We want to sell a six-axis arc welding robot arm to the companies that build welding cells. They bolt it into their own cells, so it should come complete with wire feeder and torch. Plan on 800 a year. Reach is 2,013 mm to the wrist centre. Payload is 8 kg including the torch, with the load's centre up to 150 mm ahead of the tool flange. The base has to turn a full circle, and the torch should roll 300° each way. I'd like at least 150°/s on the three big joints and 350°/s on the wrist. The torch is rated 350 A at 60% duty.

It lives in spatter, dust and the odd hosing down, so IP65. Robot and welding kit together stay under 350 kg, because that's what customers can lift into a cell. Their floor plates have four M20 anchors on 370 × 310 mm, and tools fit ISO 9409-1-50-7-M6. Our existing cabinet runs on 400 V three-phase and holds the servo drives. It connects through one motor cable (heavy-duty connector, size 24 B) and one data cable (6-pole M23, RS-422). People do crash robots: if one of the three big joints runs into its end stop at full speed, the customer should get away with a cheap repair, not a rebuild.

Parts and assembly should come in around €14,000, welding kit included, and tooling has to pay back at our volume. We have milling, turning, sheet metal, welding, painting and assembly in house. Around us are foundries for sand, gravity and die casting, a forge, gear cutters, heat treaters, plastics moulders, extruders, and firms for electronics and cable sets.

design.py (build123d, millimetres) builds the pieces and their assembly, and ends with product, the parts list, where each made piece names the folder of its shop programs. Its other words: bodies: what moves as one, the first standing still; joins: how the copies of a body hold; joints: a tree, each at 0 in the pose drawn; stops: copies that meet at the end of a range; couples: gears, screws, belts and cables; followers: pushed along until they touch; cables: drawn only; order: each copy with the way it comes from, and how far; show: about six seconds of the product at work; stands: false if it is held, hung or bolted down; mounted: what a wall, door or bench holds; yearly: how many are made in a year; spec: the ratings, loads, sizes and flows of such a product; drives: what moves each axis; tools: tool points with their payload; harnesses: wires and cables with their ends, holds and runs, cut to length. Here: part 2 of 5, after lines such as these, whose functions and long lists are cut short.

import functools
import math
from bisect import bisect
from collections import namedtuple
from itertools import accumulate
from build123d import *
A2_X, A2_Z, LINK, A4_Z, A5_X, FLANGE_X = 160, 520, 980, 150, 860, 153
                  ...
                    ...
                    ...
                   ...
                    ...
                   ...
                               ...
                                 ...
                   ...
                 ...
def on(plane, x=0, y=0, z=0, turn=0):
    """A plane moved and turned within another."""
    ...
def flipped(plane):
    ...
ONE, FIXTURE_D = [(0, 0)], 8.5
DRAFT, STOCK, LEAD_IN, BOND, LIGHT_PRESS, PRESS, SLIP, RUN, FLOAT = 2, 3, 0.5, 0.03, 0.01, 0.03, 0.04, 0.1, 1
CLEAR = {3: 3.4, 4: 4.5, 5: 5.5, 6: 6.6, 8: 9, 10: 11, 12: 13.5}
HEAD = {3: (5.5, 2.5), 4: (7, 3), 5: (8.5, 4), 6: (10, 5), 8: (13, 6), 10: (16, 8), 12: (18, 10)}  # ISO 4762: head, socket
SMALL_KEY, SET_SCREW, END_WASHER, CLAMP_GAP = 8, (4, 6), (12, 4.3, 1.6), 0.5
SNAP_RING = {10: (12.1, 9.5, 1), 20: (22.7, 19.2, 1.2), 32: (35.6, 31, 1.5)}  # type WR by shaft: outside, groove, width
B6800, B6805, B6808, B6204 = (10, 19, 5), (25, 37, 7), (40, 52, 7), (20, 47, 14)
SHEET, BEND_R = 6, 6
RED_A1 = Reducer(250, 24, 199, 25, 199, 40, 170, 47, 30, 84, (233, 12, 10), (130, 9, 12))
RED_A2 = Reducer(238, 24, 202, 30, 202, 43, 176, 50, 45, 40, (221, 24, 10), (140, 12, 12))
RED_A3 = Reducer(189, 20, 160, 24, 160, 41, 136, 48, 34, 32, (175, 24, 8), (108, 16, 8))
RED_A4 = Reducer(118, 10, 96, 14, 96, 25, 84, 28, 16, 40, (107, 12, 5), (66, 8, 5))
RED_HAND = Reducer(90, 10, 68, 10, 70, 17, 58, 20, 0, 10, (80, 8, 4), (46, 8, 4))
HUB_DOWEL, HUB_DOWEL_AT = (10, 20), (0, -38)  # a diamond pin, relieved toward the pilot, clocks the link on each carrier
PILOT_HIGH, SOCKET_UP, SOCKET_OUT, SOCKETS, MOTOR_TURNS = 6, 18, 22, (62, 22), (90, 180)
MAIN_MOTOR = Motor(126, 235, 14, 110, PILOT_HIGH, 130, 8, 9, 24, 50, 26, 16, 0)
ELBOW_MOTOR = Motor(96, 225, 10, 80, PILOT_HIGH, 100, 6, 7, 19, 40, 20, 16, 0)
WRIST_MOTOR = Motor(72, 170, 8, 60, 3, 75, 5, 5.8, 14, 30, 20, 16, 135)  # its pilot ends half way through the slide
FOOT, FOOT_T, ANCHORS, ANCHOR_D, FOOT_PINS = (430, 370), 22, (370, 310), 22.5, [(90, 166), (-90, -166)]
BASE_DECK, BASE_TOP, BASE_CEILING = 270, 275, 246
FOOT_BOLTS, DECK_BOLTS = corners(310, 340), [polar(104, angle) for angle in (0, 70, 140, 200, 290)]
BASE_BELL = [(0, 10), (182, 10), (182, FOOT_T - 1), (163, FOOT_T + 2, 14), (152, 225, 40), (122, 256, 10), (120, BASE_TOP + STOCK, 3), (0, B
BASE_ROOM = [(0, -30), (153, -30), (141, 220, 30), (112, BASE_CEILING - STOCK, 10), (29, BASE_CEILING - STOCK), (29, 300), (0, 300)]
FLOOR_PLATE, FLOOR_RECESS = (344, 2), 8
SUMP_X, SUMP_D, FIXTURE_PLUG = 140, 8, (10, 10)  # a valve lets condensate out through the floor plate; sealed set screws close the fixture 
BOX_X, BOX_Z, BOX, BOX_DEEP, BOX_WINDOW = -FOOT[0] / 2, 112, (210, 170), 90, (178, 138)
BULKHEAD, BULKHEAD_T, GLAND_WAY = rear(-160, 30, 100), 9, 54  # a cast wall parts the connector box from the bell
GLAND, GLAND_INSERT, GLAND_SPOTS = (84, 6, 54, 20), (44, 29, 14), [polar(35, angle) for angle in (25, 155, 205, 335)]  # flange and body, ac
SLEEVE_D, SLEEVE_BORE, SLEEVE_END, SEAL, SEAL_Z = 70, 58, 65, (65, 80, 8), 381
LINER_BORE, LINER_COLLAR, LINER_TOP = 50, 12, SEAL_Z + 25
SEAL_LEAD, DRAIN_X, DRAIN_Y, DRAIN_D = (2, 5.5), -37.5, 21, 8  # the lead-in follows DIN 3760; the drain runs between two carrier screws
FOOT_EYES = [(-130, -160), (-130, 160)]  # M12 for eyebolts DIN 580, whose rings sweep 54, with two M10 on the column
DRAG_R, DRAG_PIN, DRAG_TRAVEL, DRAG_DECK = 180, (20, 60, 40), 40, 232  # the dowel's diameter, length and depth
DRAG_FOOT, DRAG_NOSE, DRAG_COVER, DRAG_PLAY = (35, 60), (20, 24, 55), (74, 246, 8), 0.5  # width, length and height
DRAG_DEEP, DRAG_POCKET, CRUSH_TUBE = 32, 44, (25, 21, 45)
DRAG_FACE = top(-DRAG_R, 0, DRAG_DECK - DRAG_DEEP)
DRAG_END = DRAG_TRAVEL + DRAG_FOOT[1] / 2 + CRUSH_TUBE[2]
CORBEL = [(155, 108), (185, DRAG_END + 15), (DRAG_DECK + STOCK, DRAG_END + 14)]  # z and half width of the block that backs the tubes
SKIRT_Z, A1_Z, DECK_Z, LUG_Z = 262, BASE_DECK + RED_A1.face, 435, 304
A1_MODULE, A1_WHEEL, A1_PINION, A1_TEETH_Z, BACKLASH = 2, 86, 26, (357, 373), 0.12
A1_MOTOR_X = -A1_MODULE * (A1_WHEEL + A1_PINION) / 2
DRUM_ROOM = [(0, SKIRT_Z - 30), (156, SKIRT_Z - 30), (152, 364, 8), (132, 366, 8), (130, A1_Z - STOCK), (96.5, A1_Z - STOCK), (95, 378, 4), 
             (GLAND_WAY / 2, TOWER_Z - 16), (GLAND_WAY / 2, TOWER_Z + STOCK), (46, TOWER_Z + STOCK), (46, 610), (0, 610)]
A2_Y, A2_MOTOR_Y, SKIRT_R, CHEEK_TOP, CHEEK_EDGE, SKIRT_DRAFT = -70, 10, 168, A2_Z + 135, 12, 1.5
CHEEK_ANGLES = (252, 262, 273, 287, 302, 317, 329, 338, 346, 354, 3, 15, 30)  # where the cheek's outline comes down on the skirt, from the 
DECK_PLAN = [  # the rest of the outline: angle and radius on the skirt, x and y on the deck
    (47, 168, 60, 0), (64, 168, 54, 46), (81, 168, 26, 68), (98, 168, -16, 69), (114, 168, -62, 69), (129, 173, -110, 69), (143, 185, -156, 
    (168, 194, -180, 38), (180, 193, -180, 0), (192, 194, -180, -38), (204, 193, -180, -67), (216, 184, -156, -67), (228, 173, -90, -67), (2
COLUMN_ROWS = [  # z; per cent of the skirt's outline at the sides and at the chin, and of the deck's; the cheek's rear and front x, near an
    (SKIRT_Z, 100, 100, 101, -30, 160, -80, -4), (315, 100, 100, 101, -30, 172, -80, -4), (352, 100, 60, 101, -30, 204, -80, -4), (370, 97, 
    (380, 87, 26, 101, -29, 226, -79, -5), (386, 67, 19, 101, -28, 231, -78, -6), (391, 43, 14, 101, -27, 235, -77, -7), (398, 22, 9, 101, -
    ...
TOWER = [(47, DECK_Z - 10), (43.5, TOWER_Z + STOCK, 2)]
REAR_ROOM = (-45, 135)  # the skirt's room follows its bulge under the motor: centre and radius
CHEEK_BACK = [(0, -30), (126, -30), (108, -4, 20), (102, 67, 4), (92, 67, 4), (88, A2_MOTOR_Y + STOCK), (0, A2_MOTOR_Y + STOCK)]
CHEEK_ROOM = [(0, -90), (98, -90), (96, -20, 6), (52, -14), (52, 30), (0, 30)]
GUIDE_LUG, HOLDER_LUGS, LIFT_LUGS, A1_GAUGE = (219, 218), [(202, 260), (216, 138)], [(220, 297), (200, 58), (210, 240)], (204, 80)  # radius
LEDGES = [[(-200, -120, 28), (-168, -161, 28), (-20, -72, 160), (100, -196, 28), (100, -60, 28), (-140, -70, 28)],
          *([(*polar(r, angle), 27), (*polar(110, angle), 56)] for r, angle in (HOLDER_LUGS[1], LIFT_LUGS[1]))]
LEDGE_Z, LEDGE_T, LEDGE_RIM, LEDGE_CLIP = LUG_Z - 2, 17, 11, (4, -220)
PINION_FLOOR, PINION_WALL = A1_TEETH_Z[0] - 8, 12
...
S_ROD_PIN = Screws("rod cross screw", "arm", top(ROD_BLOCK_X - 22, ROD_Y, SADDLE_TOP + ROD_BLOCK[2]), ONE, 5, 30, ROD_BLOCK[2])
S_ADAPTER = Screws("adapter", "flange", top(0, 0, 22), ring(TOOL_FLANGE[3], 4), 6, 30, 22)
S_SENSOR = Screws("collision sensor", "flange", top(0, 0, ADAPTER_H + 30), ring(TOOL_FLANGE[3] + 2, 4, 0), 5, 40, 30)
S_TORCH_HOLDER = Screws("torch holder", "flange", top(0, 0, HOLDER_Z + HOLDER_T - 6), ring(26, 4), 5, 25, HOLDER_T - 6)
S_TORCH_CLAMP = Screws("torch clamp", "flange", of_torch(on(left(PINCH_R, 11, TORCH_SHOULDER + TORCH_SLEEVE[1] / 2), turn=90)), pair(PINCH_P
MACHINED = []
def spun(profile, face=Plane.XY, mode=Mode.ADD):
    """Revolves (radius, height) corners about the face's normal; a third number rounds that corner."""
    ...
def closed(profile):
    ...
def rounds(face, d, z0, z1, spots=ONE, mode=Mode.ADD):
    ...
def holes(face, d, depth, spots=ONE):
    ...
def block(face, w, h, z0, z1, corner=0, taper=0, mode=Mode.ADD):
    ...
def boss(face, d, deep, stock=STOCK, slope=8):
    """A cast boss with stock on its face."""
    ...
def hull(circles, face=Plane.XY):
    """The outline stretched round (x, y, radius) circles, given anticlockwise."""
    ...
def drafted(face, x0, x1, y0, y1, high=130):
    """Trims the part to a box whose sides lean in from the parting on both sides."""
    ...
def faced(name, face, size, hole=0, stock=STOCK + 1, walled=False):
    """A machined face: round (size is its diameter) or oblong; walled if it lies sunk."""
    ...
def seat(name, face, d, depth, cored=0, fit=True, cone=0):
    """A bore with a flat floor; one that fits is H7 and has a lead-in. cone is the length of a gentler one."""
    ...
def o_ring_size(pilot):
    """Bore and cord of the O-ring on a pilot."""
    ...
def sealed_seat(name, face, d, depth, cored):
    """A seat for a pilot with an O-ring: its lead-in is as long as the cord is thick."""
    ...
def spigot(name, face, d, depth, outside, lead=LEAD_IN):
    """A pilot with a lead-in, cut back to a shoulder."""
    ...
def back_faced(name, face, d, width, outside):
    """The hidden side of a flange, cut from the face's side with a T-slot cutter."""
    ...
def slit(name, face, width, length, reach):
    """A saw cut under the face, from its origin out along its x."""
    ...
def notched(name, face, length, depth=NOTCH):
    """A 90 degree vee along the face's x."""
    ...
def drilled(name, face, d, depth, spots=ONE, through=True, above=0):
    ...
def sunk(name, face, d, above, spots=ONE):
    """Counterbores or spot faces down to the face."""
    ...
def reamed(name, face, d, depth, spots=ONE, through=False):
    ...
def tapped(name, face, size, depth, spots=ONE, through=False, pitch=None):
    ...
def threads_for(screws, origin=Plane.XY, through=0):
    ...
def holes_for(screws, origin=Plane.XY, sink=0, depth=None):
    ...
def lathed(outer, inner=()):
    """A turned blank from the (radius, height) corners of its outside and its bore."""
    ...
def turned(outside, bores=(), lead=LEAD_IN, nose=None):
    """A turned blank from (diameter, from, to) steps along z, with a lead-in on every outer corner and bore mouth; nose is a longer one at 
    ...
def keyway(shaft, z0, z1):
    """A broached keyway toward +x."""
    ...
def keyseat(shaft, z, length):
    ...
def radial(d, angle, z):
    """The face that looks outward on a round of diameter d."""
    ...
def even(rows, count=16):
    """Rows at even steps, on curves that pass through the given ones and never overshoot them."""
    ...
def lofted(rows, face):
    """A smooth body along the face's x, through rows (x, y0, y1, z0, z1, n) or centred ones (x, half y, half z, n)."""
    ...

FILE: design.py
def half_tooth(module, teeth, r):
    """Half the angle that a 20 degree involute tooth takes at radius r."""
    def involute(a): return math.tan(a) - a
    pitch, pressure = module * teeth / 2, math.radians(20)
    return math.degrees((math.pi * module / 2 - BACKLASH) / (2 * pitch) + involute(pressure) - involute(math.acos(min(1, pitch * math.cos(pressure) / r))))


def spur_teeth(module, teeth, z0, z1, phase=0.5):
    """Cuts the gaps of a spur gear; with phase 0.5 a tooth points along +x."""
    radii = [module * (teeth / 2 + k) for k in (-1.25, -0.75, 0.1, 1.1)]
    flank = [polar(r, 180 / teeth - half_tooth(module, teeth, r)) for r in radii]
    with BuildSketch() as gap:
        with BuildLine():
            for side in ([(x, y) for x, y in flank], [(x, -y) for x, y in flank]):
                Line(*side[:2])
                ThreePointArc(*side[1:])
            for x, y in (flank[0], flank[-1]):
                Line((x, y), (x, -y))
        make_face()
    extrude([Pos(0, 0, z0) * Rot(0, 0, 360 * (k + phase) / teeth) * gap.face() for k in range(teeth)], z1 - z0, dir=(0, 0, 1), mode=Mode.SUBTRACT)


# ---- Castings: the skin as cast, its cored rooms, and the machined piece
@functools.cache
def base_skin():
    with BuildPart() as skin:
        block(Plane.XY, FOOT[0] - 2, FOOT[1], -STOCK, FOOT_T, 32, DRAFT)
        fillet(skin.edges().group_by(Axis.Z)[-1], 4)
        spun(BASE_BELL)
        block(top(BOX_X + 55, 0, 0), 125, BOX[0] + 16, -STOCK, DRAG_DECK + STOCK, 8, 1.05)
        for z, half in CORBEL:
            with BuildSketch(top(-DRAG_R - 6, 0, z)):
                RectangleRounded(82 - 0.04 * (z - CORBEL[0][0]), 2 * half, 8)
        loft(ruled=True)
        block(top(PLUGS[5][1].origin.X + 8, DRAIN_Y, DRAG_DECK), 26, 30, 0, 38, 5, DRAFT)
        rib = on(top(*polar(*A1_GAUGE), 0), turn=A1_GAUGE[1])
        block(on(rib, -29), 88, 27, -STOCK, DRAG_DECK, 8, 1.05)
        block(rib, 19, 17, DRAG_DECK - 2, LANDS["A1"].origin.Z + STOCK, 3, 1.05)
    return skin.part


@functools.cache
def base_rooms():
    with BuildPart() as rooms:
        spun(BASE_ROOM)
        block(BOX_FACE, *BOX_WINDOW, -112, 40, 30)
        block(rear(BULKHEAD.origin.X, 0, BOX_Z), *BOX, -BULKHEAD_T, STOCK, mode=Mode.SUBTRACT)
        rounds(BULKHEAD, GLAND_WAY, -BULKHEAD_T, STOCK)
        block(top(BOX_X - STOCK - 10, 0, 0), 20, 2 * CORBEL[1][1] + 2, -STOCK, DRAG_DECK + STOCK + 1)
    return rooms.part


def make_base_frame():
    with BuildPart() as base:
        add(base_skin())
        add(base_rooms(), mode=Mode.SUBTRACT)
        drilled("fixture holes", under(0, 0, -STOCK), FIXTURE_D, FOOT_T + STOCK + 1, FOOT_BOLTS)  # the base is bolted to the mill's table
        tapped("fixture holes", top(0, 0, BASE_TOP + STOCK), FIXTURE_PLUG[0], 40, DECK_BOLTS, through=True)
        faced("foot", under(0, 0, 0), (FOOT[0] + 24, 2 * A1_GAUGE[0] + 34))
        seat("floor plate recess", under(0, 0, 0), FLOOR_PLATE[0] + 2, FLOOR_RECESS, cored=300, fit=False)
        threads_for(S_FLOOR)
        faced("drain groove", flipped(top((FLOOR_PLATE[0] + FOOT[0]) / 4, 0, STOCK)), (70, 20), stock=STOCK, walled=True)
        faced("ceiling", under(0, 0, BASE_CEILING), 170, hole=56, walled=True)
        holes_for(S_A1_HUB)
        reamed("locating pins", under(0, 0, 0), 12, FOOT_T + 1, FOOT_PINS, through=True)
        faced("top", top(0, 0, BASE_TOP), 246, hole=56)
        seat("A1 carrier pilot", top(0, 0, BASE_TOP), RED_A1.hub, BASE_TOP - BASE_DECK, cored=56)
        seat("cable sleeve seat", top(0, 0, BASE_DECK), SLEEVE_END, BASE_DECK - BASE_CEILING + 1, cored=56)
        drilled("anchor holes", under(0, 0, 0), ANCHOR_D, FOOT_T + 1, corners(*ANCHORS))
        faced("connector box face", on(BOX_FACE, 0, 5), (2 * CORBEL[1][1] + 8, 244))
        threads_for(S_BOX)
        faced("gland seat", BULKHEAD, GLAND[0] + 4, hole=GLAND_WAY, walled=True)
        threads_for(S_GLANDS[0], through=BULKHEAD_T)
        tapped("eyebolts", flipped(Plane.XY), 12, FOOT_T + 1, FOOT_EYES, through=True)
        way = on(DRAG_FACE, turn=90)
        faced("stop cover face", on(way, 0, 4, DRAG_DEEP), (DRAG_COVER[1] + 36, DRAG_COVER[0] + 12), walled=True)
        faced("trailing stop way", way, (2 * DRAG_END - CRUSH_TUBE[2], DRAG_FOOT[0] + DRAG_PLAY), stock=DRAG_DEEP, walled=True)
        for x, _ in pair(2 * DRAG_END - CRUSH_TUBE[2]):
            faced("crush tube pocket", on(way, x), (CRUSH_TUBE[2], DRAG_POCKET), stock=DRAG_DEEP, walled=True)
        drilled("way drain", rear(BOX_X, 0, DRAG_DECK - DRAG_DEEP + 3), 5, -BOX_X - DRAG_R - DRAG_FOOT[0] / 2)
        threads_for(S_DRAG)
        land("A1", 30)
        drain = PLUGS[5][1]
        drilled("drain", top(DRAIN_X, DRAIN_Y, BASE_DECK), DRAIN_D, BASE_DECK - drain.origin.Z, through=False)
        drilled("drain", drain, 9, DRAIN_X - drain.origin.X + 4.5, through=False)
        plug_seat(drain, 12, 7, through=False)
    return base.part


@functools.cache
def box_skin():
    with BuildPart() as skin:
        block(Plane.XY, BOX[0] + 3, BOX[1] + 3, -STOCK, BOX_DEEP + STOCK, 12, 1.2)
    return skin.part


@functools.cache
def box_rooms():
    with BuildPart() as rooms:
        block(Plane.XY, BOX[0] - 14, BOX[1] - 14, -25, BOX_DEEP + 25, 5)
        for x, y in S_LID.spots:
            block(top(x, y, BOX_DEEP), 15, 15, -17, 30, 5, mode=Mode.SUBTRACT)
        for x, y in S_BOX.spots:
            block(top(x, y, 0), 22, 22, -30, S_BOX.grip + SMALL_STOCK, 4, mode=Mode.SUBTRACT)
    return rooms.part


def make_connector_box():
    with BuildPart() as box:
        add(box_skin())
        add(box_rooms(), mode=Mode.SUBTRACT)
        faced("base side", under(0, 0, 0), (BOX[0] + 6, BOX[1] + 6))
        faced("lid side", top(0, 0, BOX_DEEP), (BOX[0] + 6, BOX[1] + 6))
        sunk("box screws", top(0, 0, S_BOX.grip), HEAD[S_BOX.size][0] + 1, STOCK, S_BOX.spots)
        drilled("box screws", under(0, 0, 0), CLEAR[S_BOX.size], S_BOX.grip, S_BOX.spots)
        threads_for(S_LID, BOX_FACE)
    return box.part


def column_section(z, skirt, chin, deck, x0, x1, y0, y1):
    """The column's outline at one height: a share of the skirt's and of the deck's, and the cheek's for the rest."""
    def mixed(a, b, per_cent): return Vector(a) + (Vector(b) - Vector(a)) * per_cent / 100
    edge, middle = min(CHEEK_EDGE, (x1 - x0) / 8), (y0 + y1) / 2
    along = [x0, x0 + edge, *(x0 + (x1 - x0) * k / 4 for k in (1, 2, 3)), x1 - edge, x1]
    cheek = [(x0, y0 + edge), *((x, y0) for x in along), (x1, middle), *((x, y1) for x in along[:2:-1])]
    count = len(DECK_PLAN) - 2
    back = [(along[2], y1), (along[1], y1), *(mixed((x0, y1), cheek[0], 100 * math.sqrt(k / count)) for k in range(count))]
    plan = [*map(Vector, cheek), *(mixed(p, row[2:], deck) for p, row in zip(back, DECK_PLAN))]
    smooth = [(plan[k - 1] + p * 4 + plan[(k + 1) % len(plan)]) / 6 for k, p in enumerate(plan)]
    lean = (z - SKIRT_Z) * math.tan(math.radians(SKIRT_DRAFT))
    rim = [polar(SKIRT_R - lean, angle) for angle in CHEEK_ANGLES] + [polar(r - lean, angle) for angle, r, *_ in DECK_PLAN]
    points = [mixed(p, q, chin if corner.X >= along[-2] else skirt) + Vector(0, 0, z) for corner, p, q in zip(plan, smooth, rim)]
    seams, twice = (4, len(cheek) + 3, len(points) + 4), points * 2
    return Wire([Edge.make_spline(twice[a:b + 1], [(twice[k + 1] - twice[k - 1]) * (b - a) / 2 for k in (a, b)], parameters=[k / (b - a) for k in range(b - a + 1)], scale=False)
                 for a, b in zip(seams, seams[1:])])


@functools.cache
def column_skin():
    run = accumulate((math.hypot(b[0] - a[0], max(abs(v - u) for u, v in zip(a[1:], b[1:])) / 2) for a, b in zip(COLUMN_ROWS, COLUMN_ROWS[1:])), initial=0)
    with BuildPart() as skin:
        add(Solid.make_loft([column_section(*row[1:]) for row in even([(s, *row) for s, row in zip(run, COLUMN_ROWS)], 40)]))
        spun(closed(TOWER))
        block(top(A1_MOTOR_X - 36, 0, DECK_Z + STOCK), 200, 220, 0, 120, taper=-DRAFT, mode=Mode.SUBTRACT)
        for circles in LEDGES:
            with BuildPart():
                ledge = extrude(hull(circles, top(0, 0, SKIRT_Z)), LEDGE_Z - SKIRT_Z, taper=DRAFT)
                fillet(ledge.edges().group_by(Axis.Z)[-1], 5)
        spun(CHEEK_BACK, left(A2_X, 0, A2_Z))
        boss(A2_FACE, RED_A2.flange + 4, 9)
        block(STOP_FACE, STOP_LUG - 2, STOP_LUG - 2, -60, STOCK, 16)
        spun(closed(STOP_SHELF), top(*STOP_SHELF_AT, 0))
        boss(right(*SPARE_BOSS), 26, 36, slope=5)
        block(on(GAUGES[1][1], 23), 18, 28, -GAUGE[1] - STOCK, 50, 5)
        block(on(GAUGES[1][1], 8), 40, 24, -GAUGE[1] - STOCK, STOCK, 10)
        boss(PLUGS[0][1], 20, 20)
        block(GUIDE_FACE, GUIDE[0] - 10, GUIDE[1] - 14, -4, STOCK, 8, 8)
        for face, d in (*((face, 34) for face in LUG_FACES), (DRESS_CLIPS[4][1], 16)):
            boss(face, d, 6)
        for face in LIFT_FACES:
            boss(face, 26, 6, 0)
        block(on(GAUGES[0][1], -16), 60, 30, -GAUGE[1], STOCK, 10, DRAFT)
        block(top(DRAG_R - 4, 0, SKIRT_Z), 52, 48, 0, DRAG_PIN[2] + 12, 18, DRAFT)
    return skin.part


@functools.cache
def column_rooms():
    (x, r), below = REAR_ROOM, SKIRT_Z - 30
    with BuildPart() as rooms:
        spun(DRUM_ROOM)
        spun(closed([(r, below), (r - 2, A1_Z - STOCK - 2, 8)]), top(x, 0, 0))
        block(top(A1_MOTOR_X - 28, 0, PINION_FLOOR), 60, 2 * (32 + PINION_WALL), -PINION_WALL, 25, mode=Mode.SUBTRACT)  # the skirt's groove stops short of the pinion's pocket
        block(top(*STOP_SHELF_AT, 355), 62, 60, 0, 20, mode=Mode.SUBTRACT)  # and of the stop's vee
        spun(closed([(32, PINION_FLOOR, 4), (33, 392), (52, 404), (52, DECK_Z + 30)]), top(A1_MOTOR_X, 0, 0))
        spun(CHEEK_ROOM, left(A2_X, 0, A2_Z))
    return rooms.part


@functools.cache
def ledge_rooms():
    with BuildPart() as rooms:
        for circles in LEDGES:
            extrude(hull([(x, y, r - LEDGE_RIM) for x, y, r in circles], top(0, 0, SKIRT_Z - 20)), LEDGE_Z - LEDGE_T - SKIRT_Z + 20, taper=DRAFT)
        for x, r in ((0, SKIRT_R + 1), (REAR_ROOM[0], REAR_ROOM[1] + 17)):
            spun(closed([(r, -21), (r + 2, LUG_Z - SKIRT_Z)]), top(x, 0, SKIRT_Z), Mode.SUBTRACT)
    return rooms.part


def make_rotating_column():
    with BuildPart() as column:
        add(column_skin())
        add([column_rooms(), ledge_rooms()], mode=Mode.SUBTRACT)
        faced("A1 reducer face", A1_FACE, 266, hole=190, walled=True)
        sealed_seat("A1 reducer seat", A1_FACE, RED_A1.spigot, RED_A1.deep + 2, cored=190)
        threads_for(S_A1_CASE)
        faced("A2 reducer face", A2_FACE, RED_A2.flange + 8, hole=192, stock=22, walled=True)
        sealed_seat("A2 reducer seat", A2_FACE, RED_A2.spigot, RED_A2.deep + 2, cored=192)
        threads_for(S_A2_CASE)
        apex = 9 + (CRUSH_RING[0] / 2 - 9) * math.tan(math.radians(STOP_VEE))
        for side in (1, -1):
            pad = on(on(STOP_FACE, turn=side * STOP_VEE), (CRUSH_RING[0] - STOP_LUG) / 2, side * (STOP_LUG / 2 - apex))
            faced("stop vee", pad, (STOP_LUG, STOP_LUG), stock=CRUSH_RING[2] + 10, walled=True)
        threads_for(S_STOP)
        sunk("spare boss", right(*SPARE_BOSS), 14, STOCK + 1)
        tapped("spare boss", right(*SPARE_BOSS), 8, 10)
        seat("A1 stop dowel", under(DRAG_R, 0, SKIRT_Z), DRAG_PIN[0] - PRESS, DRAG_PIN[2])
        faced("gauge ear", on(far_side(GAUGES[1][1]), 10), (54, 36), walled=True)
        faced("A1 motor face", top(A1_MOTOR_X - 10, 0, DECK_Z), (MAIN_MOTOR.side + 22, 170), stock=12, walled=True)
        sealed_seat("A1 motor pilot", flipped(M1_FACE), MAIN_MOTOR.pilot, PILOT_HIGH + 1, cored=102)
        threads_for(S_M1)
        faced("gland seat", GLANDS[1][1], GLAND[0] + 4, hole=GLAND_WAY, walled=True)
        faced("seal face", under(0, 0, SEAL_Z), SEAL[1] + 10, hole=62, walled=True)
        seat("seal seat", under(0, 0, SEAL_Z), SEAL[1], SEAL[2], cored=64)
        seat("sleeve passage", under(0, 0, SEAL_Z + SEAL[2]), SLEEVE_D + 2, 10, cored=64, fit=False)
        threads_for(S_GLANDS[1])
        faced("A2 motor face", flipped(M2_FACE), 174, hole=100, walled=True)
        sealed_seat("A2 motor pilot", flipped(M2_FACE), MAIN_MOTOR.pilot, PILOT_HIGH + 1, cored=102)
        threads_for(S_M2)
        faced("guide pad", GUIDE_FACE, (GUIDE[0], GUIDE[1] - 4), walled=True)
        for face in LUG_FACES:
            faced("round pad", face, 40, walled=True)
        faced("clip pad", DRESS_CLIPS[4][1], 22, walled=True)
        for face in LIFT_FACES:
            tapped("eyebolt", face, 10, LUG_Z - LEDGE_Z + LEDGE_T, through=True)  # two take eyebolts, and all three hold the column on the mill's table
        for screws in (S_GUIDE, *S_HOLDERS[:2], S_DRESS_CLIPS[4]):
            threads_for(screws)
        for _, face in GAUGES[:2]:
            gauge_seat(face)
        for _, face in PLUGS[:3]:
            plug_seat(face, 30)
    return column.part


def far_side(gauge): return flipped(gauge.offset(-GAUGE[1]))


def gauge_seat(face, above=STOCK + 1, from_head=False):
    if above:
        sunk("gauge cartridge", face, GAUGE[2] + 2, above)
    tapped("gauge cartridge", *((face, *GAUGE[:2]) if from_head else (far_side(face), GAUGE[0], GAUGE[1] + STOCK)), through=True)


def land(axis, size=26):
    faced("zero land", LANDS[axis], size, walled=True)
    notched("zero notch", LANDS[axis], size)


def plug_seat(face, wall, above=STOCK + 1, through=True):
    sunk("oil plug", face, 16, above)
    tapped("oil plug", face, 10, wall, through=through, pitch=1)

@functools.cache
def link_skin():
    (z0, w0), (z1, w1), (z2, w2) = LINK_FLANK
    with BuildPart() as crown:
        for z, y in even(LINK_CROWN, 12):
            with BuildSketch(top(0, y, z)):
                with BuildLine():
                    for side in (-125, 125):
                        ThreePointArc((side, CROWN_SAG[1]), (side / 2, CROWN_SAG[0]), (0, 0))
                    Polyline((125, CROWN_SAG[1]), (125, -60), (-125, -60), (-125, CROWN_SAG[1]))
                make_face()
        loft()
    with BuildPart() as skin:
        with BuildSketch(right(0, LINK_PARTING, 0)) as plan:
            with BuildLine():
                flanks = [ThreePointArc((side * w0, z0), (side * w1, z1), (side * w2, z2)) for side in (1, -1)]
                TangentArc((w2, z2), (-w2, z2), tangent=flanks[0] % 1)
                TangentArc((w0, z0), (-w0, z0), tangent=-(flanks[0] % 0))
            make_face()
        extrude(amount=80, dir=(0, -1, 0), taper=DRAFT)
        extrude(plan.sketch, LINK_INNER - LINK_PARTING, dir=(0, 1, 0), taper=DRAFT)
        add(crown.part, mode=Mode.SUBTRACT)
        slopes = skin.faces().sort_by(Axis.Y)[:2]
        fillet([edge for edge in slopes.edges() if abs(edge.center().X) > 0.1], 9)
        fillet(skin.faces().sort_by(Axis.Y)[-1].edges(), 6)
        for z, unit in ((0, RED_A2), (LINK, RED_A3)):
            boss(left(0, LINK_Y + HUB_PILOT, z), unit.hub + 10, 7, slope=4)
        for z, y in CLIP_PADS:
            boss(right(CLIP_X, y, z), 20, 9, SMALL_STOCK, 20)
        for x, z, y in SPARE_PADS:
            boss(right(x, y, z), 20, 9, 0, 20)
        boss(LANDS["A2"], 18, 8)
        ear = GAUGES[2][1].origin
        block(left(ear.X - 8, LINK_PARTING, ear.Z), 40, 26, 0, LINK_INNER - LINK_PARTING, 10, DRAFT)
    return skin.part


@functools.cache
def link_openings():
    with BuildPart() as openings:
        for z, mouth, floor, y in RECESSES:
            spun(closed([(floor, STOCK, 3), (mouth, 62), (mouth - 2, 94)]), right(0, y, z))
        for z in CORE_WINDOWS:
            spun(closed([(CORE_WINDOW_D / 2, -20), (CORE_WINDOW_D / 2 - 2, 25)]), left(0, LINK_INNER, z))
    return openings.part


@functools.cache
def link_rooms():
    with BuildPart() as rooms:
        lofted(LINK_ROOM, Plane((0, 0, 0), (0, 0, 1), (0, -1, 0)))
        add(link_openings())
        for z in CORE_WINDOWS:
            block(top(0, TIE_BAR_Y + TIE_BAR, z), TIE_BAR, 2 * TIE_BAR, -0.6 * CORE_WINDOW_D, 0.6 * CORE_WINDOW_D, 3, mode=Mode.SUBTRACT)
    return rooms.part


def make_link_arm():
    with BuildPart() as link:
        add(link_skin())
        add(link_rooms(), mode=Mode.SUBTRACT)
        for (z, _, floor, y), unit, screws in zip(RECESSES, (RED_A2, RED_A3), (S_A2_HUB, S_A3_HUB)):
            faced("hub face", left(0, LINK_Y + HUB_PILOT, z), unit.hub + 16)
            seat("carrier pilot", left(0, LINK_Y + HUB_PILOT, z), unit.hub, HUB_PILOT)
            faced("recess floor", right(0, y, z), 2 * floor - 4, walled=True)
            drilled(screws.name, right(0, y, z), CLEAR[screws.size], LINK_Y - y, screws.spots)
            reamed("carrier dowel", left(0, LINK_Y, z), HUB_DOWEL[0], HUB_DOWEL[1] / 2, [HUB_DOWEL_AT])
        land("A2")
        gauge_seat(GAUGES[2][1], STOCK + 2)
        for z, y in CLIP_PADS:
            faced("clip pad", right(CLIP_X, y, z), 26, stock=SMALL_STOCK + 1, walled=True)
            tapped("clip pad", right(CLIP_X, y, z), 6, 20, through=True)
        for x, z, y in SPARE_PADS:
            tapped("spare pad", right(x, y, z), 6, 22, through=True)
        faced("earth pad", S_LINK_EARTH.face, 22, stock=6, walled=True)
        threads_for(S_LINK_EARTH)
    return link.part


@functools.cache
def arm_skin():
    with BuildPart() as web:
        extrude(hull(WEB, Plane.XZ), WEB_HALF, both=True, taper=4)
        fillet(web.edges().group_by(Axis.Y)[0] + web.edges().group_by(Axis.Y)[-1], 22)
        rounds(left(0, 0, 0), 156, 5, WEB_HALF + 1, mode=Mode.SUBTRACT)
    with BuildPart() as rib:
        extrude(hull(STOP_RIB, Plane.XZ), -SIDE_PAD_Y - 2, taper=3)
        fillet(rib.edges().group_by(Axis.Y)[0], 7)
    with BuildPart() as pads:
        for x, y in S_SADDLE.spots[2:]:
            extrude(hull([(x, -y, 11), (x + 1, 0, 11), (x, y, 11), (x - 1, 0, 11)], S_SADDLE.face), -40)
        drafted(right(0, 0, 0), ARM_REAR, ARM_FRONT, A4_Z, SADDLE_Z + STOCK + 0.5)
    with BuildPart() as skin:
        lofted(ARM_ROWS, right(0, 0, A4_Z))
        drafted(right(0, 0, A4_Z), ARM_REAR - STOCK - 2, ARM_FRONT + STOCK + 1, -120, 120)
        add(web.part)
        spun(BARREL, left(0, 0, 0))
        add(pads.part)
        add(rib.part)
        for (x, z), d, deep in ((A3_STOP, ELBOW_PIN_BOSS, -SIDE_PAD_Y), (ELBOW_BOSS, 24, 24), (ARM_CLIP, 24, 18)):
            boss(right(x, SIDE_PAD_Y, z), d, deep, slope=3)
        boss(left(A3_STOP[0], 16, A3_STOP[1]), ELBOW_PIN_BOSS - 6, 16, slope=20)
        boss(POST_FACE, 24, 50, slope=3)
        boss(left(*LEFT_PAD), 40, 16)
    return skin.part


@functools.cache
def arm_rooms():
    with BuildPart() as rooms:
        lofted(BELT_ROOM, right(0, 0, A4_Z))
        rounds(front(0, 0, A4_Z), 40, -10, 30)
        lofted(SHAFT_ROOM, right(0, 0, A4_Z))
        extrude(hull(WEB_ROOM, Plane.XZ), WEB_HALF - 18, both=True)
        rounds(BUFFER_FACE, ELBOW_PIN_BOSS - 6, -SHEET - ELBOW_SHANK[1] - 14, 0, mode=Mode.SUBTRACT)
        spun(BARREL_ROOM, left(0, 0, 0))
    return rooms.part


def make_arm_housing():
    with BuildPart() as arm:
        add(arm_skin())
        add(arm_rooms(), mode=Mode.SUBTRACT)
        faced("A3 reducer face", A3_FACE, A3_ROOM_D + 10, hole=150, stock=30, walled=True)
        sealed_seat("A3 reducer seat", A3_FACE, RED_A3.spigot, RED_A3.deep + 2, cored=152)
        threads_for(S_A3_CASE)
        faced("A3 motor face", flipped(M3_FACE), 138, hole=70, walled=True)
        sealed_seat("A3 motor pilot", flipped(M3_FACE), ELBOW_MOTOR.pilot, PILOT_HIGH + 1, cored=72)
        threads_for(S_M3)
        faced("motor plate face", PLATE_FACE, (MOTOR_PLATE[0] + 8, MOTOR_PLATE[1] + 14), stock=STOCK + 3)
        threads_for(S_PLATE)
        threads_for(S_SLIDES)
        reamed("motor plate dowels", PLATE_FACE, 6, 9, PLATE_PINS)
        faced("bearing wall", rear(WALL_X, 0, A4_Z), 58, hole=38, walled=True)
        seat("A4 tube bearing seat", rear(WALL_X, 0, A4_Z), B6808[1], B6808[2] + FLOAT, cored=38)  # the bearing floats: the arm grows 0.3 more than the tubes as it warms
        faced("forearm face", front(ARM_FRONT, 0, A4_Z), 134, hole=86, stock=STOCK + 2)
        seat("forearm pilot", front(ARM_FRONT, 0, A4_Z), FOREARM_PILOT[0], FOREARM_PILOT[1] + 1, cored=86)
        threads_for(S_FOREARM)
        faced("feeder pads", S_SADDLE.face.offset(-SHEET), (176, 78))
        threads_for(S_SADDLE)
        faced("side pad", BUFFER_FACE.offset(-SHEET), ELBOW_PIN_BOSS + 4, walled=True)
        reamed("stop pin", BUFFER_FACE.offset(-SHEET), ELBOW_SHANK[0], ELBOW_SHANK[1] + 1)
        for screws in (S_ELBOW, S_DRESS_CLIPS[3]):
            faced("side pad", screws.face.offset(-screws.grip), 28, walled=True)
            threads_for(screws)
        faced("conduit pad", left(*LEFT_PAD), 44, walled=True)
        threads_for(S_HOLDERS[3])
        faced("side pad", POST_FACE, 28, walled=True)
        reamed("zero post", POST_FACE, *POST_SHANK)
        for _, face in PLUGS[3:5]:
            plug_seat(face, A3_WALL + 1)
        for (_, face), wall in zip(PLUGS[8:], (8, 12, 21)):
            plug_seat(face, wall, SADDLE_Z - PORT_Z + 1)
        for _, face in PORTS:
            sunk("belt port", face, BELT_PORT[2] + 2, 13)
            tapped("belt port", face, BELT_PORT[0], 21, through=True, pitch=BELT_PORT[1])
    return arm.part


@functools.cache
def forearm_skin():
    with BuildPart() as ear:
        extrude(hull([(54, 0, 15), (A4_GAUGE, 0, 11)], front(NOSE_X - 20, 0, A4_Z)), 30)
        drafted(top(0, 0, A4_Z), NOSE_X - GAUGE[1] - SMALL_STOCK, NOSE_X + STOCK, 0, 90)
    with BuildPart() as skin:
        spun(closed(FOREARM), front(0, 0, A4_Z))
        drafted(top(0, 0, A4_Z), ARM_FRONT - FOREARM_PILOT[1] - STOCK, NOSE_X + STOCK + 1, -90, 90)
        for angle in NOSE_POCKETS:
            floor = Plane(front(0, 0, A4_Z).location * radial(2 * NOSE_POCKET[1], angle, NOSE_POCKET_X).location)
            block(floor, *NOSE_POCKET, 0, 8, taper=-20, mode=Mode.SUBTRACT)
        add(ear.part)
    return skin.part


@functools.cache
def forearm_rooms():
    with BuildPart() as rooms:
        spun(closed(FOREARM_ROOM), front(0, 0, A4_Z))
    return rooms.part


def make_forearm():
    end = rear(ARM_FRONT - FOREARM_PILOT[1], 0, A4_Z)
    with BuildPart() as forearm:
        add(forearm_skin())
        add(forearm_rooms(), mode=Mode.SUBTRACT)
        faced("rear end", end, 134, hole=76)
        spigot("pilot", end, FOREARM_PILOT[0] - SLIP, FOREARM_PILOT[1], 134)
        back_faced("screw face", flipped(S_FOREARM.face), 110, 6, 134)
        drilled("flange holes", rear(ARM_FRONT, 0, A4_Z), CLEAR[S_FOREARM.size], S_FOREARM.grip, S_FOREARM.spots)
        faced("A4 reducer face", A4_FACE, 128, hole=86, stock=STOCK + 2)
        sealed_seat("A4 reducer seat", A4_FACE, RED_A4.spigot, RED_A4.deep + 1, cored=88)
        threads_for(S_A4_CASE)
        faced("gauge ear", far_side(GAUGES[3][1]), 34)
        slit("gauge ear's back", front(NOSE_X - GAUGE[1], A4_GAUGE - 7.5, A4_Z), STOCK, 36, 24)
        gauge_seat(GAUGES[3][1], 0)
    return forearm.part


@functools.cache
def wrist_skin():
    with BuildPart() as finger:
        extrude(hull([(36, 0, 13), (A4_GAUGE, 0, 9)], front(WRIST_REAR - 6, 0, 0)), 24)
        drafted(Plane.XY, WRIST_REAR - 1, WRIST_REAR + 11, 0, 90)
        spun(closed([(7.5, -32), (7.5, SMALL_STOCK, 1.5)]), LANDS["A4"])
    with BuildPart() as skin:
        lofted(NECK_ROWS, Plane.XY)
        spun(WRIST_HEAD, left(0, 0, 0))
        drafted(Plane.XY, WRIST_REAR - 5, 60, SIDE_Y - SMALL_STOCK, A5_Y + STOCK)
        add(finger.part)
        boss(LANDS["A5"], 16, 16, SMALL_STOCK)
        boss(PLUGS[6][1], 20, 6, SMALL_STOCK)
    return skin.part


@functools.cache
def wrist_rooms():
    with BuildPart() as rooms:
        spun(WRIST_ROOM, left(0, 0, 0))
        spun(NECK_ROOM, front(0, 0, 0))
    return rooms.part


def cross_shaft_seats(x):
    """A bearing seat from each side. The inner bearing's shoulder takes the mitre gear's thrust; the outer bearing slides, on a wave spring."""
    seat("outer cross shaft seat", right(x, SIDE_Y, 0), B6800[1] + LIGHT_PRESS, B6800[2] + WAVE_SPRING[3])
    reamed("cross shaft seal seat", right(x, SIDE_Y, 0), CROSS_SEAL[1], 2 - SIDE_Y - CROSS_BEARINGS[0], through=True)
    seat("inner cross shaft seat", left(x, 1 - CROSS_BEARINGS[0], 0), B6800[1] - LIGHT_PRESS, B6800[2] + 1)


def make_wrist_body():
    with BuildPart() as wrist:
        add(wrist_skin())
        add(wrist_rooms(), mode=Mode.SUBTRACT)
        faced("rear end", rear(WRIST_REAR - 2, 0, 0), 98, hole=38)
        seat("A4 carrier pilot", rear(WRIST_REAR - 2, 0, 0), RED_A4.hub, 2, cored=40)
        seat("A5 tube bearing seat", rear(WRIST_REAR, 0, 0), B6204[1] - LIGHT_PRESS, -WRIST_REAR - SHOULDER_Z, cored=40)
        seat("gear passage", rear(-SHOULDER_Z, 0, 0), 45, 9.5, cored=40, fit=False)
        threads_for(S_A4_HUB)
        faced("A5 gearhead face", A5_FACE, 94, hole=60)
        sealed_seat("A5 gearhead seat", A5_FACE, RED_HAND.spigot, RED_HAND.deep + 1, cored=56)
        threads_for(S_A5_CASE)
        faced("trunnion end", right(0, SIDE_Y, 0), 36, stock=STOCK + 2)
        spigot("trunnion", right(0, SIDE_Y, 0), B6805[0], B6805[2], 36)
        spigot("seal ring seat", right(0, SIDE_Y + B6805[2], 0), *SEAL_RING, 36, lead=0)  # the ring has the lead-in
        faced("neck pocket", right(*NECK_POCKET_AT), NECK_POCKET, stock=12, walled=True)
        cross_shaft_seats(0)
        land("A4", 22)
        land("A5", 22)
        plug_seat(PLUGS[6][1], 10)
        for _, face in A5_BUFFERS:
            sunk("A5 buffer", face, A5_BUFFER[0] + 2, 9)
            tapped("A5 buffer", face, A5_BUFFER[2], A5_BUFFER[3] + 1.5)
    return wrist.part


@functools.cache
def tilt_skin():
    with BuildPart() as side:
        extrude(hull(SIDE, right(0, SIDE_INNER + 2, 0)), 22)
        drafted(Plane.XY, -60, 140, SIDE_Y - STOCK, SIDE_INNER, 60)
    with BuildPart() as skin:
        extrude(hull(BRIDGE, right(0, A5_Y + 6, 0)), A5_Y - SIDE_Y + 12)
        spun(HAND_NOSE, front(0, 0, 0))
        drafted(Plane.XY, -60, A6_X + STOCK, SIDE_Y - STOCK, A5_Y + STOCK, 60)
        add(side.part)
    return skin.part


@functools.cache
def tilt_rooms():
    with BuildPart() as rooms:
        spun(closed([(16, -25, 3), (16, 75)]), left(CROSS_X, 0, 0))
        spun(closed([(15, CROSS_X), (15, 96), (20, 102), (20, 112), (31, 113), (31, 145)]), front(0, 0, 0))
    return rooms.part


def make_tilt_housing():
    with BuildPart() as tilt:
        add(tilt_skin())
        add(tilt_rooms(), mode=Mode.SUBTRACT)
        faced("belt side", right(37, SIDE_Y, 0), (166, 90))
        seat("trunnion bearing seat", right(0, SIDE_Y, 0), B6805[1] - LIGHT_PRESS, B6805[2] + 1 + TRUNNION_SEAL[2])
        seat("trunnion passage", right(0, SIDE_Y + B6805[2] + 1 + TRUNNION_SEAL[2], 0), TRUNNION_SEAL[0] + 3, 3, fit=False)
        cross_shaft_seats(CROSS_X)
        threads_for(S_IDLER)
        threads_for(S_COVER, through=SIDE_INNER - SIDE_Y + 1)
        reamed("cover dowels", right(0, SIDE_Y, 0), 4, 6, COVER_PINS)
        faced("cheek side", left(83, A5_Y, 0), (60, 78))
        threads_for(S_CHEEK)
        reamed("cheek dowels", A5_FACE, 4, 6, CHEEK_PINS)
        faced("A6 gearhead face", A6_FACE, 94, hole=58)
        sealed_seat("A6 gearhead seat", A6_FACE, RED_HAND.spigot, RED_HAND.deep + 1, cored=38)
        threads_for(S_A6_CASE)
        notched("A6 zero line", left(A6_X, RED_HAND.flange / 2, 0), 10, LEAD_IN)
    return tilt.part


@functools.cache
def cheek_skin():
    with BuildPart() as skin:
        extrude(hull(TILT_CHEEK, right(0, A5_Y - SMALL_STOCK, 0)), CHEEK_OUT - A5_Y + SMALL_STOCK, dir=(0, 1, 0), taper=DRAFT)
        fillet(skin.edges().group_by(Axis.Y)[-1], 7)
        block(on(GAUGES[4][1], 4), 30, 24, -GAUGE[1] - SMALL_STOCK, SMALL_STOCK, 8, DRAFT)
    return skin.part


@functools.cache
def cheek_rooms():
    with BuildPart() as rooms:
        spun(closed([(43, -22), (45, -SMALL_STOCK), (43, 15, 3)]), A5_FACE)
    return rooms.part


def make_tilt_cheek():
    inside = right(0, A5_Y, 0)
    with BuildPart() as cheek:
        add(cheek_skin())
        add(cheek_rooms(), mode=Mode.SUBTRACT)
        faced("joint face", on(inside, 28), (176, 150))
        seat("gearhead room", inside, RED_HAND.flange + 3, RED_HAND.face - 2, fit=False)
        seat("output pilot", inside.offset(2 - RED_HAND.face), RED_HAND.hub, 2)
        reamed("dowels", flipped(A5_FACE), 4.03, 7, CHEEK_PINS)
        holes_for(S_A5_HUB, sink=5)
        holes_for(S_CHEEK, sink=9)
        gauge_seat(GAUGES[4][1], from_head=True)
        plug_seat(PLUGS[7][1], PLUGS[7][1].origin.Y - A5_Y, 5)
    return cheek.part


COVER_RIM, COVER_HIGH = right(0, SIDE_Y + SMALL_STOCK, 0), SIDE_Y - COVER_Y + SMALL_STOCK


@functools.cache
def cover_skin():
    with BuildPart() as skin:
        extrude(hull(SIDE, COVER_RIM), COVER_HIGH, taper=8)
        chamfer(skin.edges().group_by(Axis.Y)[0], 5)
    return skin.part


@functools.cache
def cover_rooms():
    mouth = hull([*((x, z, r - 11) for x, z, r in SIDE), (IDLER[0] - IDLER_THROW, IDLER[1], IDLER[2] + IDLER_THROW + 5)], COVER_RIM)
    with BuildPart() as rooms:
        extrude(mouth, COVER_HIGH - 4, both=True, taper=5)
        spun(closed([(8, 0), (10, 30)]), on(COVER_RIM, COVER_SCREW_X), Mode.SUBTRACT)
        fillet(rooms.edges().group_by(Axis.Y)[0], 2)
    return rooms.part


def make_belt_cover():
    with BuildPart() as cover:
        add(cover_skin())
        add(cover_rooms(), mode=Mode.SUBTRACT)
        faced("joint face", left(37, SIDE_Y, 0), (172, 90))
        reamed("dowels", flipped(right(0, SIDE_Y, 0)), 4 + RUN, 7, COVER_PINS)
        holes_for(S_COVER, sink=8)
    return cover.part


# ---- Turned and milled pieces
def make_cable_sleeve():
    with BuildPart() as sleeve:
        turned([(SLEEVE_END - BOND, BASE_CEILING, BASE_DECK), (SLEEVE_D, BASE_DECK, SEAL_Z - 6), (SLEEVE_END, SEAL_Z - 6, SEAL_Z + 15)], [(SLEEVE_BORE, BASE_CEILING, SEAL_Z + 15)], lead=0.8, nose=SEAL_LEAD)
    return sleeve.part


def make_cable_liner():  # the cables glide in it, clear of steel and casting
    r, outside, collar, z0 = LINER_BORE / 2, (SLEEVE_BORE - RUN) / 2, SLEEVE_D / 2, BASE_CEILING - LINER_COLLAR
    with BuildPart() as liner:
        lathed([(collar - 1, z0), (collar, z0 + 1), (collar, BASE_CEILING), (outside, BASE_CEILING), (outside, LINER_TOP - 1), (outside - 1, LINER_TOP)],
               [(r + 7, z0), (r + 3, z0 + 3), (r, z0 + 12), (r, LINER_TOP - 6), (r + 2, LINER_TOP)])
    return liner.part


def make_crush_tube():
    with BuildPart() as crush_tube:
        add(tube(*CRUSH_TUBE))
    return crush_tube.part


def make_crush_ring():
    d, bore, length = CRUSH_RING
    with BuildPart() as crush_ring:
        turned([(d, 0, length)], [(bore, 0, length)], lead=0.3)
    return crush_ring.part


def make_elbow_stop_pin():  # a cone keeps the bend away from the collar
    (r, length), (shank, deep), (collar, thick) = ((d / 2, along) for d, along in (ELBOW_PIN, ELBOW_SHANK, ELBOW_COLLAR))
    with BuildPart() as pin:
        lathed([(shank - 1, -SHEET - deep), (shank - BOND / 2, 1 - SHEET - deep), (shank - BOND / 2, 0), (collar, 0), (collar, thick), (r + 3, thick), (r, thick + 6), (r, length - 1), (r - 1, length)])
    return pin.part


def make_zero_post():
    (shank, deep), high = POST_SHANK, SIDE_PAD_Y - LINK_INNER - GAUGE_GAP
    with BuildPart() as post:
        turned([(shank + PRESS, -deep, 0), (POST_D, 0, high)])
        notched("zero notch", top(0, 0, high), POST_D + 2)
    return post.part


def make_trailing_stop():
    (width, length), (across_nose, along_nose, high), foot = DRAG_FOOT, DRAG_NOSE, DRAG_DEEP - DRAG_PLAY
    with BuildPart() as slider:
        block(Plane.XY, width, length, 0, high)
        for turn, nose, run in ((0, along_nose, width), (180, along_nose, width), (90, across_nose, along_nose), (270, across_nose, along_nose)):
            faced("shoulder", on(on(top(0, 0, foot), turn=turn), 0, nose / 2 + 10.5), (run + 19, 21), stock=high - foot, walled=True)
    return slider.part


def make_bearing_sleeve():  # bonded in against the A5 tube's front bearing; it ends short of the A4 carrier, which keeps it captive
    z0, z1 = A5_DRIVER_BACK + B6204[2], -WRIST_REAR - END_ROOM
    with BuildPart() as sleeve:
        turned([(B6204[1] - RUN, z0, z1)], [(TUBE_SEAL[1], z0, TUBE_SEAL_Z + TUBE_SEAL[2]), (BEARING_SLEEVE_BORE, TUBE_SEAL_Z + TUBE_SEAL[2], z1)])
    return sleeve.part


PINION_Z = (PILOT_HIGH + 2, MAIN_MOTOR.reach, DECK_Z - A1_TEETH_Z[1] - 2, DECK_Z - A1_TEETH_Z[0] + 2)  # from the motor's flange: hub, shaft end, teeth, tip


def make_a1_pinion():
    start, shaft_end, teeth, tip = PINION_Z
    with BuildPart() as pinion:
        turned([(40, start, teeth), (A1_MODULE * (A1_PINION + 2), teeth, tip)], [(MAIN_MOTOR.shaft + BOND, start, shaft_end), (33, shaft_end, tip)])
        keyway(MAIN_MOTOR.shaft, start, shaft_end)
        spur_teeth(A1_MODULE, A1_PINION, teeth, tip, phase=0)
    return pinion.part


def make_motor_plate():
    way = top(0, 0, PLATE_T - SHEET)
    with BuildPart() as plate:
        block(Plane.XY, *MOTOR_PLATE[:2], 0, PLATE_T, MOTOR_PLATE[2])
        for side in (-1, 1):
            faced("slide way", on(way, side * (WRIST_MOTOR.side / 2 + 42), turn=90), (MOTOR_PLATE[1] + 40, 84), stock=SHEET, walled=True)
        for x, _ in pair(2 * MOTOR_PITCH):
            holes(top(x, 0, PLATE_T), PULLEY_WAY, PLATE_T)
            drilled("room for screw tips", on(way, x), 10, 3, S_WRIST_MOTORS[0].spots, through=False)
        seat("motor pilot", top(0, 0, PLATE_T), WRIST_MOTOR.pilot, PLATE_T + 0.5, cored=WRIST_MOTOR.pilot - 4)
        threads_for(S_WRIST_MOTORS[2], PLATE_FACE, PLATE_T)
        holes_for(S_PLATE, PLATE_FACE)
        drilled(S_SLIDES.name, way, CLEAR[S_SLIDES.size], PLATE_T - SHEET, S_SLIDES.spots)
        reamed("dowels", top(0, 0, PLATE_T), 6.02, PLATE_T, PLATE_PINS, through=True)
    return plate.part


def pulley_d(teeth):
    return round(teeth * BELT_PITCH / math.pi - 2 * CORD, 2)


def belt_grooves(teeth, face):
    """HTD 5M grooves, cut from the open end of the pulley down to its rim."""
    floor = pulley_d(teeth) / 2 - GROOVE[1] + GROOVE[0] / 2
    with BuildSketch(face) as grooves:
        with PolarLocations(floor + 2, teeth):
            SlotCenterToCenter(4, GROOVE[0])
    extrude(grooves.sketch, -PULLEY_W, mode=Mode.SUBTRACT)
    MACHINED.append(dict(kind="grooves", name="belt grooves", face=face, teeth=teeth, floor=floor, w=GROOVE[0], depth=PULLEY_W))

def motor_pulley(belt_x):
    teeth_z, d = belt_x - MOTOR_PULLEY_X, pulley_d(SMALL_PULLEY)
    grip = MOTOR_X + WRIST_MOTOR.reach - MOTOR_PULLEY_X
    with BuildPart() as pulley:
        turned([(26, 0, teeth_z - RIM_T), (34, teeth_z - RIM_T, teeth_z), (d, teeth_z, teeth_z + PULLEY_W)], [(WRIST_MOTOR.shaft - HUB_SHRINK, 0, grip), (20, grip, teeth_z + PULLEY_W)])
        keyway(WRIST_MOTOR.shaft, 0, grip)
        belt_grooves(SMALL_PULLEY, top(0, 0, teeth_z + PULLEY_W))
    return pulley.part


def make_a4_motor_pulley(): return motor_pulley(A4_BELT_X)
def make_a5_motor_pulley(): return motor_pulley(A5_BELT_X)


SET_SCREW_ANGLES = (90, 180)


def set_screw_holes(hub, shaft, x0):
    for angle in SET_SCREW_ANGLES:
        tapped("set screw", radial(hub, angle, SET_SCREW_X[shaft] - x0), SET_SCREW[0], (hub - shaft[0]) / 2 + 0.5, through=True)


def make_a4_tube_pulley():  # its nose carries the tubes' rear bearing
    shoulder = WALL_X - A4_BELT_X
    length = shoulder + B6808[2]
    with BuildPart() as pulley:
        turned([(pulley_d(BIG_PULLEY), 0, PULLEY_W), (54, PULLEY_W, PULLEY_W + RIM_T), (A4_HUB, PULLEY_W + RIM_T, shoulder - 2), (43.5, shoulder - 2, shoulder), (B6808[0], shoulder, length)], [(A4_TUBE[0] + 0.02, 0, length)], lead=0.3)
        keyway(A4_TUBE[0], 0, length)
        belt_grooves(BIG_PULLEY, under(0, 0, 0))
        set_screw_holes(A4_HUB, A4_TUBE, A4_BELT_X)
    return pulley.part


def make_a5_tube_pulley():
    length = A5_HUB_END - A5_BELT_X
    with BuildPart() as pulley:
        turned([(pulley_d(BIG_PULLEY), 0, PULLEY_W), (54, PULLEY_W, PULLEY_W + RIM_T), (A5_HUB, PULLEY_W + RIM_T, length)], [(A5_TUBE[0] + 0.02, 0, length)], lead=0.3)
        keyway(A5_TUBE[0], 0, length)
        belt_grooves(BIG_PULLEY, under(0, 0, 0))
        set_screw_holes(A5_HUB, A5_TUBE, A5_BELT_X)
    return pulley.part


def make_hand_pulley():
    with BuildPart() as pulley:
        turned([(34, CROSS_PULLEY, CROSS_PULLEY + RIM_T), (pulley_d(SMALL_PULLEY), CROSS_PULLEY + RIM_T, CROSS_END)], [(B6800[0] - LIGHT_PRESS, CROSS_PULLEY, CROSS_END)])
        keyway(B6800[0], CROSS_PULLEY, CROSS_END)
        belt_grooves(SMALL_PULLEY, top(0, 0, CROSS_END))
    return pulley.part


def make_pulley_washer():
    with BuildPart() as washer:
        rounds(Plane.XY, 34, 0, RIM_T)
        holes(top(0, 0, RIM_T), CLEAR[S_PULLEYS["cross shaft"].size], RIM_T)
    return washer.part


SHAFT_RINGS = {A4_TUBE: [A5_X - WALL_X - B6808[2] - SNAP_RING[A4_TUBE[0]][2]], A5_TUBE: [A5_DRIVER_BACK + B6204[2], A5_X - A5_HUB_END - SNAP_RING[A5_TUBE[0]][2]],
               A6_ROD: [MITRE_BACK + SHIM_T + B6800[2]]}  # snap rings that bearings and pulleys stop on, counted back from the wrist centre
for shaft, places in BUSH_X.items():
    SHAFT_RINGS[shaft] += [A5_X - x + step for x in places for step in (-BUSH_LENGTH - BUSH_PLAY - SNAP_RING[shaft[0]][2], BUSH_PLAY)]


def tube_mouths(shaft):
    """The corners of a tube's bore: the lead-in at its front end and, in the outer tube, the needle bush's seat at the rear."""
    r, z0, z1, seat_r = shaft[1] / 2, A5_X - shaft[3], A5_X - shaft[2], NEEDLE_BUSH[0] / 2
    rear_end = [(r, z1 - NEEDLE_BUSH[1]), (seat_r, z1 - NEEDLE_BUSH[1]), (seat_r, z1 - LEAD_IN), (seat_r + LEAD_IN, z1)] if shaft is A4_TUBE else [(r, z1)]
    return [(r + LEAD_IN, z0), (r, z0 + SHAFT_LEAD)] if r else [(r, z0)], rear_end


def shaft_keys(shaft):
    """Where the keys of a drive shaft lie, counted back from the wrist centre."""
    margin = SHAFT_LEAD + SMALL_KEY / 2
    return A5_X - shaft[3] + margin + 0.3, A5_X - shaft[2] - margin - 2


def drive_shaft(shaft):
    d, _, x0, x1 = shaft
    r, z0, z1, (_, groove, width) = d / 2, A5_X - x1, A5_X - x0, SNAP_RING[d]
    front_end, rear_end = tube_mouths(shaft)
    with BuildPart() as tube:
        spun([(r - LEAD_IN, z0), (r, z0 + SHAFT_LEAD), (r, z1 - SHAFT_LEAD), (r - LEAD_IN, z1), *(front_end + rear_end)[::-1]])
        for z in SHAFT_RINGS[shaft]:
            ring_groove(groove / 2, r + 1, z + width / 2, width)
        for z in shaft_keys(shaft):
            keyseat(d, z, SMALL_KEY)
    return tube.part


def make_a4_tube(): return drive_shaft(A4_TUBE)
def make_a5_tube(): return drive_shaft(A5_TUBE)
def make_a6_shaft(): return drive_shaft(A6_ROD)


def guide_bush(shaft):
    bore = ROUND_IT[shaft][1]
    root, cord = o_ring_size(bore)
    with BuildPart() as bush:
        turned([(bore - RUN, 0, BUSH_LENGTH)], [(shaft[0] + SLIP, 0, BUSH_LENGTH)], lead=0.3)
        ring_groove(root / 2, bore, BUSH_LENGTH / 2, cord + 0.5)
    MACHINED.append(dict(kind="groove", d=root, z=BUSH_LENGTH / 2, width=cord + 0.5))
    return bush.part


def make_shaft_guide_bush(): return guide_bush(A6_ROD)
def make_tube_guide_bush(): return guide_bush(A5_TUBE)


CROSS_KEYS = (MITRE_BACK - 5, CROSS_PULLEY + 6)


def make_cross_shaft():  # it ends inside its pulley, so that the screw clamps pulley, bearings and spacer to the collar
    with BuildPart() as shaft:
        turned([(B6800[0], MITRE_BACK - 10, MITRE_BACK), (12.5, MITRE_BACK, CROSS_BEARINGS[0]), (B6800[0], CROSS_BEARINGS[0], CROSS_END - CLAMP_GAP)], lead=0.3)
        threads_for(S_PULLEYS["cross shaft"])
        for z in CROSS_KEYS:
            keyseat(B6800[0], z, SMALL_KEY)
    return shaft.part


def make_bearing_spacer():  # the cross shaft's seal runs on it
    z0, z1 = CROSS_BEARINGS[0] + B6800[2], CROSS_BEARINGS[1]
    with BuildPart() as spacer:
        turned([(CROSS_SEAL[0], z0, z1)], [(B6800[0] + SLIP, z0, z1)], lead=0.15, nose=(0.3, 1))
    return spacer.part


def make_seal_ring():  # the hard track of the trunnion's seal, and the shoulder of its bearing
    z1 = -SIDE_Y - B6805[2]
    with BuildPart() as seal_ring:
        turned([(TRUNNION_SEAL[0], z1 - SEAL_RING[1], z1)], [(SEAL_RING[0] - PRESS, z1 - SEAL_RING[1], z1)], lead=0.3, nose=(0.7, 2))
    return seal_ring.part


def make_tool_flange():  # ISO 9409-1-50-7-M6
    d, thick, centring, pcd = TOOL_FLANGE
    pin, *threads = ring(pcd, 8, 0)
    with BuildPart() as flange:
        turned([(d - 0.02, -thick - 2, 0)], [(RED_HAND.hub, -thick - 2, -thick), (centring, -thick, 0)])
        holes_for(S_A6_HUB, sink=thick - S_A6_HUB.grip)
        tapped("tool screws", Plane.XY, 6, thick, threads, through=True)
        reamed("tool pin", Plane.XY, 6, thick, [pin], through=True)
        notched("A6 zero line", radial(d - 0.02, 270, -7), 20, LEAD_IN)
    return flange.part


def make_torch_adapter():
    d, _, centring, pcd = TOOL_FLANGE
    with BuildPart() as adapter:
        turned([(centring - SLIP, -5, 0), (d, 0, ADAPTER_H)], [(20, -5, ADAPTER_H)])
        holes_for(S_ADAPTER, sink=ADAPTER_H - S_ADAPTER.grip)
        threads_for(S_SENSOR)
        reamed("tool pin", flipped(Plane.XY), 6.02, 9, [(pcd / 2, 0)])
    return adapter.part


def parted_round(d, z0, z1, face):
    """A cast round that lies in the parting, with stock and draft on both ends."""
    with BuildPart() as piece:
        rounds(Plane.XY, d, z0 - 2 * SMALL_STOCK, z1 + 2 * SMALL_STOCK)
        drafted(right(0, 0, 0), -d, d, z0 - SMALL_STOCK, z1 + SMALL_STOCK, d)
    return face.location * piece.part


@functools.cache
def holder_skin():
    d, length = TORCH_SLEEVE
    with BuildPart() as skin:
        add([parted_round(HOLDER_FOOT, 0, HOLDER_T, top(0, 0, HOLDER_Z)), parted_round(d, TORCH_SHOULDER, TORCH_SHOULDER + length, TORCH_FACE)])
        lofted(HOLDER_ARM, top(0, 0, HOLDER_Z))
        for spot in S_TORCH_CLAMP.spots:
            spun(closed([(8, -PINCH_HALF, 2), (9, 0), (8, PINCH_HALF, 2)]), on(S_TORCH_CLAMP.face, *spot, SLIT / 2 - S_TORCH_CLAMP.grip))
    return skin.part


def make_torch_holder():
    (d, length), foot = TORCH_SLEEVE, top(0, 0, HOLDER_Z + HOLDER_T)
    shoulder, mouth = flipped(TORCH_FACE.offset(TORCH_SHOULDER)), TORCH_FACE.offset(TORCH_SHOULDER + length)
    with BuildPart() as holder:
        add(holder_skin())
        faced("sensor face", under(0, 0, HOLDER_Z), HOLDER_FOOT + 4, stock=SMALL_STOCK + 1, walled=True)
        faced("foot", foot, HOLDER_FOOT + 4, stock=SMALL_STOCK + 1, walled=True)
        reamed("sensor pilot", foot, 12.02, HOLDER_T, through=True)
        holes_for(S_TORCH_HOLDER, sink=HOLDER_T - S_TORCH_HOLDER.grip)
        faced("torch shoulder", shoulder, d + 6, stock=SMALL_STOCK + 1, walled=True)
        faced("sleeve end", mouth, d + 4, stock=10, walled=True)
        seat("torch seat", shoulder, TORCH_D, length + 1)
        reamed("torch pin", shoulder, TORCH_PIN[0] + RUN, TORCH_PIN[1] + 1, [(-TORCH_PIN[2], 0)])
        holes_for(S_TORCH_CLAMP, sink=9, depth=S_TORCH_CLAMP.grip - SLIT)
        threads_for(S_TORCH_CLAMP, through=PINCH_HALF - SLIT / 2)
        slit("clamp slit", of_torch(on(left(TORCH_D / 2 - 3, SLIT / 2, TORCH_SHOULDER + length / 2), turn=180)), SLIT, length, 22)
    return holder.part


def guide_half(z0, z1):
    length, width, _ = GUIDE
    block(front(-length / 2, 0, (z0 + z1) / 2), width, z1 - z0, 0, length, 2)
    for angle in (0, 180):
        seat("conduit seat", radial(length, angle, CONDUIT_UP), CONDUIT_D, length / 2 + 1, fit=False, cone=GUIDE_FLARE)


def make_conduit_guide():
    with BuildPart() as guide:
        guide_half(0, CONDUIT_UP)
        holes_for(S_GUIDE, GUIDE_FACE, sink=CONDUIT_UP - S_GUIDE.grip)
        threads_for(S_GUIDE_CAP, GUIDE_FACE)
    return guide.part


def make_guide_cap():
    with BuildPart() as cap:
        guide_half(CONDUIT_UP, GUIDE[2])
        holes_for(S_GUIDE_CAP, GUIDE_FACE, sink=GUIDE[2] - CONDUIT_UP - S_GUIDE_CAP.grip)
    return cap.part


ROD_BLOCK_FACE = top(ROD_BLOCK_X, ROD_Y, SADDLE_TOP)


def make_rod_block():
    length, width, high = ROD_BLOCK
    with BuildPart() as rod_block:
        block(Plane.XY, length, width, 0, high)
        drilled("rod seat", front(length / 2, 0, ROD_Z - SADDLE_TOP), ROD_D + RUN, length)
        holes_for(S_ROD_BLOCK, ROD_BLOCK_FACE)
        holes_for(S_ROD_PIN, ROD_BLOCK_FACE)
        threads_for(S_ROD, ROD_BLOCK_FACE, 12)
    return rod_block.part


ROD_KNEE = polar(ROD_LEGS[1], ROD_RISE, ROD_START + ROD_LEGS[0], ROD_Z)
HOOK_FACE = right(ROD_KNEE[0] + ROD_LEGS[2] - HOOK_END, ROD_Y, ROD_KNEE[1])


def make_support_rod():
    with BuildPart() as rod:
        with BuildLine(right(0, ROD_Y, 0)) as path:
            FilletPolyline((ROD_START, ROD_Z), (ROD_START + ROD_LEGS[0], ROD_Z), ROD_KNEE, (ROD_KNEE[0] + ROD_LEGS[2], ROD_KNEE[1]), radius=ROD_BEND)
        with BuildSketch(front(ROD_START, ROD_Y, ROD_Z)):
            Circle(ROD_D / 2)
        sweep(path=path.line)
        drilled("cross hole", top(S_ROD_PIN.face.origin.X, ROD_Y, ROD_Z + ROD_D / 2), CLEAR[S_ROD_PIN.size], ROD_D)
        drilled("hook hole", HOOK_FACE.offset(ROD_D / 2), HOOK_HOLE, ROD_D)
    return rod.part
